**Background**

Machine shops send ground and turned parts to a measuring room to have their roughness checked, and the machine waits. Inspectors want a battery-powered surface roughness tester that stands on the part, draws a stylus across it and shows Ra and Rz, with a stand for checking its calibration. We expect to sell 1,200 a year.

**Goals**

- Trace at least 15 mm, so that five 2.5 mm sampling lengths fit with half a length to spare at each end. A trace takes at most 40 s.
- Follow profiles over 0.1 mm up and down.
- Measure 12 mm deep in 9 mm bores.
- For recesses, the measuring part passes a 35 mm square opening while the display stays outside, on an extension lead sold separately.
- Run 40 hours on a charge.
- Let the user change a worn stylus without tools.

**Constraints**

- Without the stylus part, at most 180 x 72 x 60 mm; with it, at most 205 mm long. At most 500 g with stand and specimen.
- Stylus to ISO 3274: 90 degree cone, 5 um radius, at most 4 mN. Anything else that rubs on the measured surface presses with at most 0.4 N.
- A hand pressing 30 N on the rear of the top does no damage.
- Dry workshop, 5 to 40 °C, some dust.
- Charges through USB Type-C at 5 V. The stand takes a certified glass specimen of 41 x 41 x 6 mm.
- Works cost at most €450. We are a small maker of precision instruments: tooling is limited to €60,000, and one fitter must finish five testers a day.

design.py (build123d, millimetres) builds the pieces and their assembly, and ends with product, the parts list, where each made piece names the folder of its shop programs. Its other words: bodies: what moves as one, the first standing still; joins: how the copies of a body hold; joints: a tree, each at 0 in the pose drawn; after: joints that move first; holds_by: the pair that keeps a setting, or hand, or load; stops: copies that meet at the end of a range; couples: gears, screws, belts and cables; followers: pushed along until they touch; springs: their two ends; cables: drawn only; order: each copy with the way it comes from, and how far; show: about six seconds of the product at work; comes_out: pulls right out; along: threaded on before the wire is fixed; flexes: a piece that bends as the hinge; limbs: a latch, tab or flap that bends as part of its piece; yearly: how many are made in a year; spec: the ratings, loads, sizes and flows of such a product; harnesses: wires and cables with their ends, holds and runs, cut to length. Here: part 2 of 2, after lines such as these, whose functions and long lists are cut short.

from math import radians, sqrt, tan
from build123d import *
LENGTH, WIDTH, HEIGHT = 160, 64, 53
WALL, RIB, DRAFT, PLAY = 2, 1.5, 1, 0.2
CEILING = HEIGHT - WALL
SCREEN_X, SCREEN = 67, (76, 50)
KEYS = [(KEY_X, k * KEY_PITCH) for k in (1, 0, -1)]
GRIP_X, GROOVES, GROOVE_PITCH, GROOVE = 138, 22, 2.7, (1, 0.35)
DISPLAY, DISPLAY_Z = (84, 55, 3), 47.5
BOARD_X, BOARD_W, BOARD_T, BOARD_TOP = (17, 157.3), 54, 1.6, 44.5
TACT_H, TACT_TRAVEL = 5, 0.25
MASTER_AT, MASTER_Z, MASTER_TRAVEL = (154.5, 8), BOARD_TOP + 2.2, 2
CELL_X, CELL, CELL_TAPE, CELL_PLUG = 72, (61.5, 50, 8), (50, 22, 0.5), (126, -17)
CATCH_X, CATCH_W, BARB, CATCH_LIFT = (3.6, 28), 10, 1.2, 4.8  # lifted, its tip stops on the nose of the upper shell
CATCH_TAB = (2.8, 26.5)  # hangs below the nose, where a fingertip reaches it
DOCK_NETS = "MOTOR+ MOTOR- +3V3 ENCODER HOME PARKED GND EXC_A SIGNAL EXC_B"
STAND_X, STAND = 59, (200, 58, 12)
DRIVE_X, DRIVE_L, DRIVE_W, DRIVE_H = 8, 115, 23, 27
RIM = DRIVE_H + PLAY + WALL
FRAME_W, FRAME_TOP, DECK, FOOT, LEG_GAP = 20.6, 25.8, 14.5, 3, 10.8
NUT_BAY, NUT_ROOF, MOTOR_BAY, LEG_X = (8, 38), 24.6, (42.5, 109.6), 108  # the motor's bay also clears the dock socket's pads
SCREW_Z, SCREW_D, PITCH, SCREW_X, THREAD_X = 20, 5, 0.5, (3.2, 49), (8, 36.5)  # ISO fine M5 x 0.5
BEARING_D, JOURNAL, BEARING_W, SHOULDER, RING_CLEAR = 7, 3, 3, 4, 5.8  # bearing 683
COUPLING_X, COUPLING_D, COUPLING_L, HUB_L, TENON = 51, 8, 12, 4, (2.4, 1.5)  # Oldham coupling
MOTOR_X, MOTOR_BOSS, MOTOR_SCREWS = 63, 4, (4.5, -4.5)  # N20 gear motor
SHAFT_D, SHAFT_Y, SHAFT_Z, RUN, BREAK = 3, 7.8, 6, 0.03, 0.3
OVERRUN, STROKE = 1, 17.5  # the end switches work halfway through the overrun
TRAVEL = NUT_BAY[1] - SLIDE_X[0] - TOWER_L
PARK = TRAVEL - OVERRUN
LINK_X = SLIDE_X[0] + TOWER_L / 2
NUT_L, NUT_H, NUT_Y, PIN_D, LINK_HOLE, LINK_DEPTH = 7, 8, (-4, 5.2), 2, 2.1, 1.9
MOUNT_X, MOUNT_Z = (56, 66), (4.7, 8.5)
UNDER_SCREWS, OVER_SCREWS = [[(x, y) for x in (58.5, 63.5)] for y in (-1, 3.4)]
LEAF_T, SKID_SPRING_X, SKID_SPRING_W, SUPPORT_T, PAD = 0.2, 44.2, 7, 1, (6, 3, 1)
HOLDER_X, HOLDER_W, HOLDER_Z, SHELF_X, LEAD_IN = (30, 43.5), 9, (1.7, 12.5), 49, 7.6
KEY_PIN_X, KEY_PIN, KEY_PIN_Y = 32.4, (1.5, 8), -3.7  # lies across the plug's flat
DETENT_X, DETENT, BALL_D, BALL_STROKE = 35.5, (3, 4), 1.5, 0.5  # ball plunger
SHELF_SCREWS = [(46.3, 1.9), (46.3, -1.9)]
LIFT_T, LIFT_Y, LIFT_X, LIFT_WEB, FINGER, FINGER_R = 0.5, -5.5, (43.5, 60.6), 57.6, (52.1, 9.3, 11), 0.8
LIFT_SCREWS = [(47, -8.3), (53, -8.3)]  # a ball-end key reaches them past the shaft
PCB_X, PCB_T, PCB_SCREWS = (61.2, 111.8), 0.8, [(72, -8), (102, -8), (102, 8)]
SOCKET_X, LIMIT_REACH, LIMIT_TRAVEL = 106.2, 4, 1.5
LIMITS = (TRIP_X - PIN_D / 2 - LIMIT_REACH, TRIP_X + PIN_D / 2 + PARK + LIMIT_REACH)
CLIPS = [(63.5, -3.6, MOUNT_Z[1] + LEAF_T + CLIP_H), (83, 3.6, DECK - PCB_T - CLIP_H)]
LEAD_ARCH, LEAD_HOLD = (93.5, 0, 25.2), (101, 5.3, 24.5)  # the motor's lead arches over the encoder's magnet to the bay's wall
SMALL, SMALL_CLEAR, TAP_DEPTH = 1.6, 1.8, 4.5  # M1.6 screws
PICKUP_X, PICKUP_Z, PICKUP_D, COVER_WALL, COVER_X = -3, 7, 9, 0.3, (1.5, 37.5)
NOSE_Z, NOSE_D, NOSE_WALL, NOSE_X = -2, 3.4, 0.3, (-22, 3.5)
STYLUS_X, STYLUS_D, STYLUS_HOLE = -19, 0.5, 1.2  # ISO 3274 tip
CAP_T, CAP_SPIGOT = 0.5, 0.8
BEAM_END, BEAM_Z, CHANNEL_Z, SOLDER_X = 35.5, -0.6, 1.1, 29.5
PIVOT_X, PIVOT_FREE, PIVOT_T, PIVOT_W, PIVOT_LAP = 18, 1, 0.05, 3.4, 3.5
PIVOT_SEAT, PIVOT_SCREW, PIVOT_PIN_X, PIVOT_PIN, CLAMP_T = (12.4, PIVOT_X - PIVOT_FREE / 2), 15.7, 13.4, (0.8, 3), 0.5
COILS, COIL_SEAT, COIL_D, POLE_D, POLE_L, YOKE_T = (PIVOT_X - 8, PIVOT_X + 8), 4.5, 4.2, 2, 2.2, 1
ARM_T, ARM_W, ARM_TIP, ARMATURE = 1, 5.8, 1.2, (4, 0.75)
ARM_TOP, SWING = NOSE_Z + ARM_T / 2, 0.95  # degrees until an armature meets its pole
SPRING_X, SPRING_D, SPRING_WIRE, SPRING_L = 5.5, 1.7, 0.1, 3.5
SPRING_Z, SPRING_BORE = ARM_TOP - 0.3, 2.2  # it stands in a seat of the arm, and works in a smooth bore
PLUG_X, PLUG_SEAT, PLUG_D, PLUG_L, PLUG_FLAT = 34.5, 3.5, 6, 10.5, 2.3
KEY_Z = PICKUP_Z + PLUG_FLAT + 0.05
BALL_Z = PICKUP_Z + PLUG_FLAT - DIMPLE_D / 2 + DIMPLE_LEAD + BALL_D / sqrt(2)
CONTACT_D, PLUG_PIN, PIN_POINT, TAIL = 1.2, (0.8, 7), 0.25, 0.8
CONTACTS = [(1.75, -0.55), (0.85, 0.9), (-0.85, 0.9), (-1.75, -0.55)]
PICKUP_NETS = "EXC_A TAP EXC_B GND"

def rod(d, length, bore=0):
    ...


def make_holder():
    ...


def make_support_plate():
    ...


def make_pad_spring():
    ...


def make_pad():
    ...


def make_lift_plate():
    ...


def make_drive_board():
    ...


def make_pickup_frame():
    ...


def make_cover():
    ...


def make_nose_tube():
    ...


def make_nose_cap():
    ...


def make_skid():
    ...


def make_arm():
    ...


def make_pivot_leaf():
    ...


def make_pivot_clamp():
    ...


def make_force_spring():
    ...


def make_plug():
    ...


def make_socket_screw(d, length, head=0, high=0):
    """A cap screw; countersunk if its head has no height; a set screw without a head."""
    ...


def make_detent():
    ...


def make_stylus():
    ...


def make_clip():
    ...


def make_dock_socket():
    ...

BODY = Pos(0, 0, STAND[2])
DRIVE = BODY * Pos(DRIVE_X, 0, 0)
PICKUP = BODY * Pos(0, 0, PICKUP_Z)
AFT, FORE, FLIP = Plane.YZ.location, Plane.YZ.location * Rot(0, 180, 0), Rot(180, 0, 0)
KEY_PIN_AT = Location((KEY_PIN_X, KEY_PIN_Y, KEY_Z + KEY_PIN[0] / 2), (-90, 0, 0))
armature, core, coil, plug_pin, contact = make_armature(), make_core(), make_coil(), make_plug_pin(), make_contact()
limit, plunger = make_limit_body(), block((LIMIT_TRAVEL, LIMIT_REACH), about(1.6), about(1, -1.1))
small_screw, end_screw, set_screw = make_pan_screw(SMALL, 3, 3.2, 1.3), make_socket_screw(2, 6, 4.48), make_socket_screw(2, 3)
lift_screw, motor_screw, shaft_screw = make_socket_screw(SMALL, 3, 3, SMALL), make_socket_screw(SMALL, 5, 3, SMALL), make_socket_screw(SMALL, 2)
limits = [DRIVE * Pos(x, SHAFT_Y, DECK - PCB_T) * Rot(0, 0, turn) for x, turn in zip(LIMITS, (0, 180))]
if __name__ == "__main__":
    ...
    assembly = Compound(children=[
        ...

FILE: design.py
        DRIVE * make_support_plate(),  # Support plate-1
        DRIVE * make_pad_spring(),  # Pad spring-1
        DRIVE * Pos(sum(MOUNT_X) / 2, -SHAFT_Y, MOUNT_Z[1] - PAD[2]) * make_pad(),  # Pad-1
        DRIVE * make_holder(),  # Pickup holder-1
        *[DRIVE * Pos(HOLDER_X[1] + TAIL, y, PICKUP_Z + z) * FORE * plug_pin for y, z in CONTACTS],  # Plug pin
        DRIVE * KEY_PIN_AT * rod(*KEY_PIN),  # Key pin-1
        DRIVE * Pos(DETENT_X, 0, KEY_Z) * make_detent(),  # Ball plunger-1
        DRIVE * Pos(DETENT_X, 0, BALL_Z) * Sphere(BALL_D / 2),  # Plunger ball-1
        DRIVE * make_lift_plate(),  # Lift plate-1
        DRIVE * Pos(0, 0, DECK - PCB_T) * make_drive_board(),  # Drive board-1
        DRIVE * Pos(SOCKET_X, 0, DECK - PCB_T) * FLIP * make_dock_socket(),  # Dock socket-1
        *[DRIVE * Pos(*p) * Rot(turn, 0, 0) * make_clip() for p, turn in zip(CLIPS, (0, 180))],  # Wire clip
        *[place * limit for place in limits],  # Limit switch
        *[place * plunger for place in limits],  # Limit switch plunger
        *[DRIVE * Pos(*p, MOUNT_Z[0]) * small_screw for p in SHELF_SCREWS],  # Small screw
        *[DRIVE * Pos(*p, MOUNT_Z[0] - LEAF_T - SUPPORT_T) * FLIP * small_screw for p in UNDER_SCREWS],  # Small screw
        *[DRIVE * Pos(*p, MOUNT_Z[1] + LEAF_T) * small_screw for p in OVER_SCREWS],  # Small screw
        *[DRIVE * Pos(*p, DECK - LIFT_T) * FLIP * lift_screw for p in LIFT_SCREWS],  # Lift screw
        *[DRIVE * Pos(*p, DECK - PCB_T) * FLIP * small_screw for p in PCB_SCREWS],  # Small screw
        PICKUP * Pos(PIVOT_SCREW, 0, ARM_TOP - CLAMP_T) * FLIP * small_screw,  # Small screw-10
        PICKUP * make_pickup_frame(),  # Pickup frame-1
        PICKUP * Pos(COVER_X[0], 0, 0) * AFT * make_cover(),  # Pickup cover-1
        PICKUP * Pos(NOSE_X[0], 0, NOSE_Z) * AFT * make_nose_tube(),  # Nose tube-1
        PICKUP * Pos(NOSE_X[0] - CAP_T, 0, NOSE_Z) * AFT * make_nose_cap(),  # Nose cap-1
        BODY * Pos(STYLUS_X, 0, 0) * make_skid(),  # Skid-1
        BODY * Pos(STYLUS_X, 0, 0) * make_stylus(),  # Stylus-1
        PICKUP * Pos(0, 0, ARM_TOP - ARM_T) * make_arm(),  # Stylus arm-1
        PICKUP * Pos(0, 0, ARM_TOP) * make_pivot_leaf(),  # Pivot leaf-1
        PICKUP * Pos(0, 0, ARM_TOP - CLAMP_T) * make_pivot_clamp(),  # Pivot clamp-1
        PICKUP * Pos(PIVOT_PIN_X, 0, ARM_TOP - CLAMP_T) * rod(*PIVOT_PIN),  # Clamp dowel-1
        *[PICKUP * Pos(x, 0, ARM_TOP) * armature for x in COILS],  # Armature
        *[PICKUP * Pos(x, 0, BEAM_Z) * core for x in COILS],  # Coil core
        *[PICKUP * Pos(x, 0, BEAM_Z + 0.1) * coil for x in COILS],  # Coil
        PICKUP * Pos(SPRING_X, 0, SPRING_Z) * make_force_spring(),  # Force spring-1
        PICKUP * Pos(SPRING_X, 0, SPRING_Z + SPRING_L + 2) * make_socket_screw(2, 2),  # Force screw-1
        PICKUP * Pos(PLUG_X, 0, 0) * AFT * make_plug(),  # Pickup plug-1
        *[PICKUP * Pos(PLUG_X + PLUG_SEAT + PLUG_L, *p) * FORE * contact for p in CONTACTS],  # Contact
    ])


def at(unit, *point):
    return list((unit * Pos(*point)).position)


def one(*names):
    return [f"{name}-1" for name in names]


def some(name, last, first=1):
    return [f"{name}-{n}" for n in range(first, last + 1)]


def put(copies, way, travel=20):
    return {"put": [copies] if isinstance(copies, str) else copies, "from": way, "travel": travel}


def wires(nets, size, colours, amps):
    return [[net, f"a.{pin}", f"b.{pin}", f"{size} {colour}", amps] for pin, (net, colour) in enumerate(zip(nets.split(), colours.split()), 1)]


def tails(x):
    return {str(n): at(PICKUP, x, *p) for n, p in enumerate(CONTACTS, 1)}


def made(name, material, finish, **more):
    return {name: {"folder": name.lower().replace(" ", "_"), "material": material, "finish": finish, **more}}


def bought(name, what, material, finish, grams, **more):
    return {name: {"bought": what, "material": material, "finish": finish, "grams": grams, **more}}


ABOVE, BELOW, FRONT, REAR, SIDE = [0, 0, 1], [0, 0, -1], [-1, 0, 0], [1, 0, 0], [0, 1, 0]
MAROON, ALU, STEEL = "#5c2340 plastic", "aluminium 6061-T6", "stainless steel"
MOTOR = "DC gear motor 12 x 10 with encoder, 3 mm D shaft, 3.7 V, 180 rpm, 0.3 W"
TACT = "SMD tact switch 6 x 6, 5 high, 0.25 mm travel, 2.6 N"
MASTER = "slide switch SPDT, 8.6 x 4.4, 2 mm travel, right angle, 0.5 A"
LIMIT = "detector switch 5 x 3 x 2, surface mount, side plunger, 1.5 mm travel, works at 0.5, 0.3 N"
OLDHAM = "miniature Oldham coupling 8 x 12, bores 3, 0.2 N m, takes 0.5 mm of offset"
PLUNGER = "short ball plunger M3 x 4, slot, stainless, 0.5 mm stroke, 3 to 4.5 N"
TURNS, BALL_OUT = 360 / PITCH, KEY_Z - BALL_Z + BALL_D / 2

product = {
    "name": "Portable surface roughness tester",
    "yearly": 1200,
    "pieces": {
        **made("Upper shell", "ABS", "#d2d2d5 plastic"),
        **made("Lower shell", "ABS", MAROON),
        **made("Key", "ABS", MAROON),
        **made("Stand", "ABS", "#e9e6e6 plastic"),
        **made("Screen film", "PET", "#1a2129 clear"),
        **made("Film tab", "PET", "#0c8a68 plastic"),
        **made("Display tape", "foam", "black foam"),
        **made("Display cushion", "foam", "black foam"),
        **made("Cell tape", "foam", "black foam"),
        **made("Main board", "FR4", "green plastic"),
        **made("Dock board", "FR4", "green plastic"),
        **made("Drive board", "FR4", "green plastic"),
        **made("Drive case", "aluminium 6063-T6", "aluminium"),
        **made("Front plate", ALU, "aluminium"),
        **made("Rear plate", ALU, "aluminium"),
        **made("Drive frame", ALU, "aluminium"),
        **made("Guide shaft", "stainless steel 420", STEEL),
        **made("Slide", "bronze CuSn12", "bronze"),
        **made("Motor bracket", ALU, "aluminium"),
        **made("Feed screw", "stainless steel 303", STEEL, threads=[{"male": True, "d": SCREW_D, "pitch": PITCH, "from": [0, 0, THREAD_X[0] - SCREW_X[0]], "to": [0, 0, THREAD_X[1] - SCREW_X[0]]}]),
        **made("Feed nut", "brass C360", "brass", threads=[{"male": False, "d": SCREW_D, "pitch": PITCH, "from": [-NUT_L / 2, 0, 0], "to": [NUT_L / 2, 0, 0]}]),
        **made("Skid spring", "stainless spring steel 301", STEEL, flexible=True),
        **made("Pad spring", "phosphor bronze", "bronze", flexible=True),
        **made("Support plate", "phosphor bronze", "bronze"),
        **made("Pad", "PTFE slideway liner", "white plastic"),
        **made("Pickup holder", "PEEK", "#b9a88a plastic"),
        **made("Lift plate", "stainless steel 304", STEEL),
        **made("Pickup frame", "stainless steel 303", STEEL),
        **made("Pickup cover", "stainless steel 304", STEEL),
        **made("Nose tube", "stainless steel 304", STEEL),
        **made("Nose cap", "stainless steel 303", STEEL),
        **made("Skid", "tungsten carbide", "#3a3a3e polished"),
        **made("Stylus arm", "aluminium 5052-H32", "aluminium"),
        **made("Pivot leaf", "beryllium copper", "copper", flexible=True),
        **made("Pivot clamp", "stainless steel 304", STEEL),
        **made("Armature", "ceramic ferrite MnZn", "dark grey ceramic"),
        **made("Coil core", "ceramic ferrite MnZn", "dark grey ceramic"),
        **made("Coil", "copper winding", "copper"),
        **made("Force spring", "stainless steel 304", STEEL),
        **made("Pickup plug", "PEEK", "#b9a88a plastic"),
        **made("Plug pin", "brass C260", "gold"),
        **bought("Specimen", "certified roughness specimen, ISO 5436-1 type C, Ra 1.6 um, grooves etched in glass 41 x 41 x 6", "glass", "clear", 25),
        **bought("Display", "TFT display 3.5 inch, 480 x 320, SPI, backlit, with touch glass, 3.3 V", "glass", "#1a2129 plastic", 45),
        **bought("Cell", "lithium polymer pouch cell 805060, 3.7 V, 3000 mAh, with protection board, thermistor and leads", "foil pouch, lithium polymer", "silver foil", 50),
        **bought("Gear motor", MOTOR, "steel", "zinc steel", 10.5, threads=[{"male": False, "d": SMALL, "pitch": 0.35, "from": [y, 0, 0], "to": [y, 0, -2.2]} for y in MOTOR_SCREWS]),
        **bought("Motor shaft", MOTOR, "steel", "steel", 0.7),
        **bought("Coupling hub", OLDHAM, "aluminium", "aluminium", 0.5, threads=[{"male": False, "d": 2, "pitch": 0.4, "from": [0, COUPLING_D / 2, HUB_L / 2], "to": [0, JOURNAL / 2, HUB_L / 2]}]),
        **bought("Coupling disc", OLDHAM, "POM", "black plastic", 0.2),
        **bought("Ball plunger", PLUNGER, STEEL, STEEL, 0.15, threads=[{"male": True, "d": DETENT[0], "pitch": 0.5, "from": [0, 0, DETENT[1]], "to": [0, 0, 0]}]),
        **bought("Plunger ball", PLUNGER, "hardened stainless steel", STEEL, 0.014),
        **bought("Wave washer", "wave spring washer for bearing 683, 6.8 x 5 x 0.12, three waves, 0.8 high when free, 8 N at 0.6", "spring steel", "steel", 0.016),
        **bought("Key switch", TACT, "PA6", "black plastic", 0.25),
        **bought("Key switch button", TACT, "POM", "grey plastic", 0.03),
        **bought("Master switch", MASTER, "zinc steel", "zinc steel", 0.4),
        **bought("Master switch lever", MASTER, "POM", "black plastic", 0.04),
        **bought("Limit switch", LIMIT, "PA6", "black plastic", 0.06),
        **bought("Limit switch plunger", LIMIT, "POM", "white plastic", 0.01),
        **bought("Dock plug", "docking connector, shrouded and polarised plug 2x5, 2 mm pitch, angled, gold plated", "PA6", "black plastic", 0.6),
        **bought("Dock socket", "docking connector, polarised socket 2x5 with spring contacts, 2 mm pitch, angled, gold plated", "PA6", "black plastic", 0.5),
        **bought("Contact", "socket contact with spring clip for 0.8 mm pins, solder tail, gold plated", "brass", "gold", 0.1),
        **bought("Wire clip", "surface-mount cable clip for 1.4 mm cable, tinned", "phosphor bronze", "zinc steel", 0.03),
        **bought("Stylus", "diamond stylus, 90 degree cone, 5 um radius, 0.5 mm shank", "steel", "steel", 0.01),
        "Bearing inner ring": {"bought": "BEARING 683"},
        "Bearing outer ring": {"bought": "BEARING 683"},
        "Link pin": {"bought": "ISO2338 2x6"},
        "Switch pin": {"bought": "ISO2338 2x5"},
        "Key pin": {"bought": "ISO2338 1.5x8"},
        "Clamp dowel": {"bought": "ISO2338 0.8x3"},
        "Shell screw": {"bought": "TAPPING 2.2x9.5"},
        "Board screw": {"bought": "TAPPING 2.2x6.5"},
        "Small screw": {"bought": "ISO7045 M1.6x3"},
        "Motor screw": {"bought": "ISO4762 M1.6x5"},
        "Shaft screw": {"bought": "ISO4026 M1.6x2"},
        "Lift screw": {"bought": "ISO4762 M1.6x3"},
        "End screw": {"bought": "ISO10642 M2x6"},
        "Set screw": {"bought": "ISO4026 M2x3"},
        "Force screw": {"bought": "ISO4026 M2x2"},
    },
    "bodies": {
        "body": one("Stand", "Lower shell"),
        "drive": one("Drive frame", "Drive case", "Front plate", "Rear plate", "Gear motor", "Motor bracket", "Wave washer", "Lift plate", "Drive board", "Dock socket") + some("Shaft screw", 4)
        + some("End screw", 4) + some("Guide shaft", 2) + some("Motor screw", 4) + some("Bearing outer ring", 2) + some("Limit switch", 2) + some("Lift screw", 2) + some("Small screw", 9, 7) + ["Wire clip-2"],
        "screw": one("Feed screw", "Coupling disc", "Motor shaft") + some("Coupling hub", 2) + some("Set screw", 2) + some("Bearing inner ring", 2),
        "slide": one("Slide", "Feed nut", "Link pin", "Switch pin", "Skid spring", "Support plate", "Pad spring", "Pad", "Wire clip") + some("Small screw", 6, 3),  # the nut floats on the link pin
        "holder": one("Pickup holder", "Key pin", "Ball plunger") + some("Plug pin", 4) + some("Small screw", 2),
        "ball": one("Plunger ball"),
        "pickup": one("Pickup frame", "Pickup cover", "Nose tube", "Nose cap", "Skid", "Pivot leaf", "Pivot clamp", "Clamp dowel", "Force spring", "Force screw", "Pickup plug")
        + some("Coil core", 2) + some("Coil", 2) + some("Contact", 4) + ["Small screw-10"],
        "arm": one("Stylus arm", "Stylus") + some("Armature", 2),
        "master lever": one("Master switch lever"),
        **{f"key {n}": [f"Key-{n}"] for n in (1, 2, 3)},
        **{f"button {n}": [f"Key switch button-{n}"] for n in (1, 2, 3)},
        **{f"plunger {n}": [f"Limit switch plunger-{n}"] for n in (1, 2)},
    },
    "joins": [
        *[[copy, "Stand-1", "rests"] for copy in one("Lower shell", "Specimen")],
        *[[*one(a, b), "glue"] for a, b in (
            ("Screen film", "Display"), ("Film tab", "Screen film"), ("Cell tape", "Lower shell"), ("Cell", "Cell tape"), ("Pad", "Pad spring"),
            ("Pickup cover", "Pickup frame"), ("Pickup plug", "Pickup frame"), ("Pickup cover", "Pickup plug"), ("Nose tube", "Pickup frame"), ("Skid", "Nose tube"),
            ("Nose cap", "Nose tube"), ("Stylus", "Stylus arm"), ("Pivot leaf", "Stylus arm"), ("Clamp dowel", "Pickup frame"), ("Key pin", "Pickup holder"), ("Skid spring", "Pickup holder"))],
        *[[f"{a}-{n}", b.format(n), how] for n in (1, 2) for a, b, how in (
            ("Display tape", "Upper shell-1", "glue"), ("Display tape", "Display-1", "glue"), ("Display cushion", "Main board-1", "glue"),
            ("Limit switch", "Drive board-1", "solder"), ("Armature", "Stylus arm-1", "glue"), ("Coil core", "Pickup frame-1", "glue"), ("Coil", "Coil core-{}", "glue"))],
        ["Bearing inner ring-1", "Feed screw-1", "glue"], ["Bearing outer ring-2", "Drive frame-1", "glue"],  # the other two rings slide, so the screw comes out forward
        *[[f"{a}-{n}", f"{b}-1", "glue"] for n in (1, 2, 3, 4) for a, b in (("Contact", "Pickup plug"), ("Plug pin", "Pickup holder"))],
        *[[switch, "Main board-1", "solder"] for switch in some("Key switch", 3)],
        *[[*one(a, b), "solder"] for a, b in (("Master switch", "Main board"), ("Dock plug", "Dock board"), ("Dock socket", "Drive board"), ("Wire clip", "Pad spring"))],
        ["Wire clip-2", "Drive board-1", "solder"],
        *[[pin, "Slide-1", "glue"] for pin in one("Link pin", "Switch pin")],
        *[[f"Set screw-{n}", f"Coupling hub-{n}", "glue"] for n in (1, 2)],  # thread locker
        *[[screw, "Pickup holder-1", "glue"] for screw in one("Ball plunger") + some("Small screw", 2)],  # thread locker
        *[[screw, "Pickup frame-1", "glue"] for screw in ("Force screw-1", "Small screw-10")],  # thread locker
    ],
    "joints": [
        {"name": "undock", "type": "slide", "on": "body", "moves": "drive", "at": at(DRIVE, 0, 0, DECK), "axis": FRONT, "range": [0, DRIVE_L + DRIVE_X], "comes_out": True, "after": {"catch": CATCH_LIFT}},
        {"name": "feed", "type": "hinge", "on": "drive", "moves": "screw", "at": at(DRIVE, NUT_BAY[1], 0, SCREW_Z), "axis": FRONT, "range": [-OVERRUN * TURNS, TRAVEL * TURNS]},
        {"name": "traverse", "type": "slide", "on": "drive", "moves": "slide", "at": at(DRIVE, LINK_X, SHAFT_Y, SHAFT_Z), "axis": REAR, "range": [-OVERRUN, TRAVEL]},
        # Off the work the pickup sinks 1.7 degrees further, onto the case's floor; here the specimen ends the range
        {"name": "skid", "type": "hinge", "on": "slide", "moves": "holder", "at": at(DRIVE, (SHELF_X + MOUNT_X[0]) / 2, 0, MOUNT_Z[0] - LEAF_T / 2), "axis": SIDE, "range": [0, 2.6], "flexes": "Skid spring-1"},
        {"name": "unplug", "type": "slide", "on": "holder", "moves": "pickup", "at": at(DRIVE, HOLDER_X[0], 0, PICKUP_Z), "axis": FRONT, "range": [0, 45], "comes_out": True, "holds_by": one("Plunger ball", "Pickup plug")},
        {"name": "detent", "type": "slide", "on": "holder", "moves": "ball", "at": at(DRIVE, DETENT_X, 0, BALL_Z), "axis": ABOVE, "range": [BALL_OUT - BALL_STROKE, BALL_OUT]},
        {"name": "stylus", "type": "hinge", "on": "pickup", "moves": "arm", "at": at(PICKUP, PIVOT_X, 0, ARM_TOP), "axis": SIDE, "range": [-SWING, SWING], "flexes": "Pivot leaf-1"},
        {"name": "master", "type": "slide", "on": "body", "moves": "master lever", "at": at(BODY, *MASTER_AT, MASTER_Z), "axis": SIDE, "range": [0, MASTER_TRAVEL]},
        *[{"name": f"{what} {n}", "type": "slide", "on": "body", "moves": f"{what} {n}", "at": at(BODY, *p, CEILING), "axis": BELOW, "range": [0, TACT_TRAVEL]}
          for what in ("key", "button") for n, p in enumerate(KEYS, 1)],  # a key can also rise 0.2 to the ceiling
        *[{"name": f"limit {n}", "type": "slide", "on": "drive", "moves": f"plunger {n}", "at": at(DRIVE, x, SHAFT_Y, DECK - 2), "axis": way, "range": [0, LIMIT_TRAVEL]}
          for n, x, way in zip((1, 2), LIMITS, (FRONT, REAR))],
    ],
    "limbs": [{"name": "catch", "of": "Lower shell-1", "box": [[CATCH_TAB[0] - 1, -CATCH_W / 2 - 0.5, RIM - 2 * WALL], [CATCH_X[1] - 1, CATCH_W / 2 + 0.5, RIM + 1]],
               "at": at(BODY, CATCH_X[1] - 1, 0, RIM - WALL / 2), "axis": SIDE, "range": [0, CATCH_LIFT]}],
    "stops": [
        {"joint": "undock", "at": 0, "between": one("Rear plate", "Lower shell")},
        {"joint": "skid", "at": 0, "between": one("Skid", "Specimen")},
        {"joint": "unplug", "at": 0, "between": one("Pickup plug", "Pickup holder")},
        *[{"joint": "stylus", "at": end, "between": [f"Armature-{n}", f"Coil core-{n}"]} for n, end in ((1, SWING), (2, -SWING))],
        *[{"joint": "traverse", "at": end, "between": one("Slide", "Drive frame")} for end in (-OVERRUN, TRAVEL)],
    ],
    "couples": [{"follows": "traverse", "drive": "feed", "ratio": 1 / TURNS, "between": one("Feed nut", "Feed screw")}],
    "followers": [
        {"joint": "skid", "between": one("Pickup holder", "Lift plate"), "toward": -1},
        {"joint": "detent", "between": one("Plunger ball", "Pickup plug"), "toward": -1},
        {"joint": "stylus", "between": one("Stylus", "Specimen", "Stand"), "toward": -1},
        *[{"joint": f"button {n}", "between": [f"Key switch button-{n}", f"Key-{n}"], "toward": -1} for n in (1, 2, 3)],
        *[{"joint": f"limit {n}", "between": [f"Limit switch plunger-{n}", "Switch pin-1"], "toward": -1} for n in (1, 2)],
    ],
    "springs": [{"copy": "Force spring-1", "from": ["arm", at(PICKUP, SPRING_X, 0, SPRING_Z)], "to": ["pickup", at(PICKUP, SPRING_X, 0, SPRING_Z + SPRING_L)]}],
    "harnesses": [
        {"name": "Cell lead", "after": "Cell-1",
         "ends": {"a": {"on": "Cell-1", "by": "lead", "at": at(BODY, CELL_X + CELL[0] / 2, CELL_PLUG[1], RIM + 4.5), "out": REAR, "row": SIDE, "pitch": 2}, "b": {"board": "Main board-1", "ref": "J2"}},
         "runs": [["a", 65, at(BODY, 111, -19, 12), "b"]], "wires": wires("VBAT NTC GND", "AWG26", "red yellow black", 0.8)},
        {"name": "Display tail", "after": "@main board",
         "ends": {"a": {"on": "Display-1", "by": "lead", "at": at(BODY, SCREEN_X - DISPLAY[0] / 2, 0, DISPLAY_Z + 0.5), "out": FRONT, "row": SIDE}, "b": {"board": "Main board-1", "ref": "J3"}},
         "runs": [["a", 27, at(BODY, BOARD_X[0] - 2, 0, BOARD_TOP), "b"]], "cables": [{"kind": "FFC 18-way 0.5 pitch", "from": "a", "to": "b", "amps": 0.04}]},
        {"name": "Dock lead", "after": "Board screw-6",
         "ends": {"a": {"board": "Dock board-1", "ref": "J2"}, "b": {"board": "Main board-1", "ref": "J4"}},
         "runs": [["a", 70, at(BODY, 152, 0, 30), "b"]], "wires": wires(DOCK_NETS, "AWG32", "brown grey red yellow violet orange black green white blue", 0.1)},
        {"name": "Motor lead", "after": "@drive board",
         "ends": {"a": {"on": "Gear motor-1", "by": "solder", "at": at(DRIVE, MOTOR_X + 27, 0, SCREW_Z + 4.5), "out": REAR, "row": SIDE, "pitch": 1.6}, "b": {"board": "Drive board-1", "ref": "J2"}},
         "holds": {"wall": {"by": "glue", "on": "Drive frame-1", "at": at(DRIVE, *LEAD_HOLD), "along": REAR}},
         "runs": [{"via": ["a", 12.5, at(DRIVE, *LEAD_ARCH), "wall"], "dressed": True}, ["wall", 15, "b"]], "wires": wires("MOTOR+ MOTOR- +3V3 ENCODER GND", "AWG32", "brown grey red yellow black", 0.1)},
        {"name": "Slide lead", "after": "@slide",
         "ends": {"a": {"on": "Plug pin-2", "by": "solder", "at": at(DRIVE, HOLDER_X[1] + TAIL, 0, PICKUP_Z), "out": REAR, "pins": tails(DRIVE_X + HOLDER_X[1] + TAIL)},
                  "b": {"board": "Drive board-1", "ref": "J3", "out": REAR}},
         "holds": {"moving": {"by": "Wire clip-1", "at": at(DRIVE, *CLIPS[0]), "along": REAR}, "fixed": {"by": "Wire clip-2", "at": at(DRIVE, *CLIPS[1]), "along": FRONT}},
         "runs": [["a", 19.3, at(DRIVE, 54, -1.5, 10.5), "moving", 40, at(DRIVE, 90, 0, 10), "fixed", 8, "b"]], "wires": wires(PICKUP_NETS, "AWG40 silicone", "green white blue black", 0.007)},
        {"name": "Coil leads", "after": "@plug",  # the windings' own enamelled ends, sleeved, and a wire that grounds frame and cover
         "ends": {**{f"coil{n}": {"on": f"Coil-{n}", "by": "lead", "at": at(PICKUP, x + 1, 1.9, 0.2), "out": [1, 1, 0], "row": ABOVE, "pitch": 0.6} for n, x in enumerate(COILS, 1)},
                  "frame": {"on": "Pickup frame-1", "by": "weld", "at": at(PICKUP, SOLDER_X, -3, 0), "out": REAR},
                  "plug": {"on": "Contact-2", "by": "solder", "at": at(PICKUP, PLUG_X - TAIL, 0, 0), "out": FRONT, "pins": tails(PLUG_X - TAIL)}},
         "holds": {"channel": {"by": "glue", "on": "Pickup frame-1", "at": at(PICKUP, 22, 3, CHANNEL_Z - 0.7), "along": REAR}},
         "runs": [["coil1", 11.2, "channel", 11.6, at(PICKUP, SOLDER_X, 3, 0.4), "plug"], ["coil2", 7, at(PICKUP, SOLDER_X, 2.5, 0.4), "plug"], ["frame", 9, "plug"]],
         "wires": [["EXC_A", "coil1.1", "plug.1", "AWG40 green"], ["TAP", "coil1.2", "plug.2", "AWG40 white"],
                   ["TAP", "coil2.1", "plug.2", "AWG40 white"], ["EXC_B", "coil2.2", "plug.3", "AWG40 blue"], ["GND", "frame.1", "plug.4", "AWG40 black"]]},
    ],
    "order": [
        {"group": "arm", "steps": [{"put": one("Stylus arm")}, put(some("Armature", 2) + one("Pivot leaf"), ABOVE)]},
        {"group": "plug", "steps": [{"put": one("Pickup plug")}, put(some("Contact", 4), REAR)]},
        {"group": "pickup", "steps": [
            {"put": one("Pickup frame")}, put(some("Coil core", 2), BELOW), put(some("Coil", 2), BELOW),
            {"put": ["@arm"], "path": [[0, 0, -0.8], [60, 0, 0]]}, put("Clamp dowel-1", BELOW), put("Nose tube-1", FRONT, 30), put("Skid-1", FRONT),
            put("Pivot clamp-1", BELOW), put("Small screw-10", BELOW),  # tightened while a gauge pin through the skid centres the arm
            put("Force spring-1", ABOVE), put("Force screw-1", ABOVE), put("@plug", REAR),
            put("Stylus-1", BELOW),  # bonded while tip and skid stand on a flat and the arm is held at the bridge's null
            put("Nose cap-1", FRONT), put("Pickup cover-1", REAR, 50)]},
        {"group": "holder", "steps": [
            {"put": one("Pickup holder")}, put(some("Plug pin", 4), REAR), put("Key pin-1", SIDE), put(one("Ball plunger", "Plunger ball"), ABOVE),
            put("Skid spring-1", REAR), put(some("Small screw", 2), ABOVE)]},
        {"group": "pad", "steps": [{"put": one("Pad spring")}, put("Wire clip-1", ABOVE), put("Pad-1", BELOW)]},
        {"group": "slide", "steps": [
            {"put": one("Slide")}, put("Link pin-1", SIDE), put("Switch pin-1", ABOVE), put("@holder", BELOW), put("Support plate-1", BELOW), put(some("Small screw", 4, 3), BELOW),
            put("@pad", ABOVE), put(some("Small screw", 6, 5), ABOVE), put("Feed nut-1", [0, -1, 0])]},
        {"group": "motor", "steps": [
            {"put": one("Gear motor", "Motor shaft")}, put("Motor bracket-1", FRONT), put(some("Motor screw", 2), FRONT),
            put(some("Coupling hub", 2) + one("Coupling disc"), FRONT), put("Set screw-2", SIDE)]},
        {"group": "drive board", "steps": [{"put": one("Drive board")}, put(one("Dock socket") + some("Limit switch", 2) + some("Limit switch plunger", 2) + ["Wire clip-2"], BELOW)]},
        {"group": "drive", "steps": [
            {"put": one("Drive frame")}, put(["Bearing outer ring-2", "Bearing inner ring-2"], FRONT, 45), put("@motor", ABOVE), put(some("Motor screw", 4, 3), ABOVE),
            put("Lift plate-1", BELOW), put(some("Lift screw", 2), BELOW), put("@drive board", BELOW), put(some("Small screw", 9, 7), BELOW),
            put("@slide", BELOW, 30), put(some("Guide shaft", 2), FRONT, DRIVE_L), put(some("Shaft screw", 4), BELOW),
            put("Feed screw-1", FRONT, 55), put("Set screw-1", ABOVE),  # the feed screw is turned through its nut
            put(one("Bearing outer ring", "Bearing inner ring"), FRONT), put("Drive case-1", FRONT, DRIVE_L),
            put("Wave washer-1", FRONT), put("Front plate-1", FRONT), put(some("End screw", 2), FRONT), put("Rear plate-1", REAR), put(some("End screw", 4, 3), REAR)]},
        {"group": "main board", "steps": [
            {"put": one("Main board")}, put(some("Key switch", 3) + some("Key switch button", 3) + one("Master switch", "Master switch lever") + some("Display cushion", 2), ABOVE)]},
        {"group": "top", "steps": [
            {"put": one("Upper shell")}, put(some("Key", 3) + some("Display tape", 2), BELOW, 40), put("Display-1", BELOW, 40),
            {"put": ["@main board"], "path": [[-3.5, 0, 0], [0, 0, -40]]}, put(some("Board screw", 4), BELOW, 40), put("Screen film-1", ABOVE), put("Film tab-1", ABOVE)]},
        {"group": "dock", "steps": [{"put": one("Dock board")}, put("Dock plug-1", ABOVE)]},
        {"group": "tester", "steps": [
            {"put": one("Lower shell")}, {"put": ["@dock"], "path": [[3.3, 0, 0], [0, 0, 40]]}, put(some("Board screw", 6, 5), ABOVE, 40),  # tightened with a gauge drive docked
            put("Cell tape-1", ABOVE), put("Cell-1", ABOVE),
            put("@top", ABOVE, 40), put(some("Shell screw", 4), BELOW, 55), put("@drive", FRONT, 130), put("@pickup", FRONT, 55)]},
        {"put": one("Stand")}, put("Specimen-1", ABOVE), put("@tester", ABOVE),
    ],
    "show": [
        {"move": {"master": MASTER_TRAVEL}, "seconds": 0.3}, {"move": {"key 2": TACT_TRAVEL}, "seconds": 0.3}, {"move": {"key 2": 0}, "seconds": 0.2},
        {"move": {"feed": STROKE * TURNS}, "seconds": 3, "steady": True}, {"move": {"feed": (PARK + OVERRUN / 2) * TURNS}, "seconds": 0.8}, {"move": {"feed": 0}, "seconds": 1.6},
    ],
    "spec": {
        "size": [STAND[0], None, STAND[2] + HEIGHT], "grams": 450,
        "volts": 3.7, "watts": 0.2, "run_hours": 50,  # the mean draw; about 0.5 W while tracing and 4 W while charging
        "mates": [["Main board-1", "USB-C"]],
        "work": [{"drive": "feed", "by": "motor", "out": "traverse", "travel": STROKE, "newtons": 2, "rated": 15}],
        "loads": [{"on": "Upper shell-1", "newtons": 30, "way": BELOW, "at": at(BODY, GRIP_X + 8, 0, HEIGHT)}],
    },
}
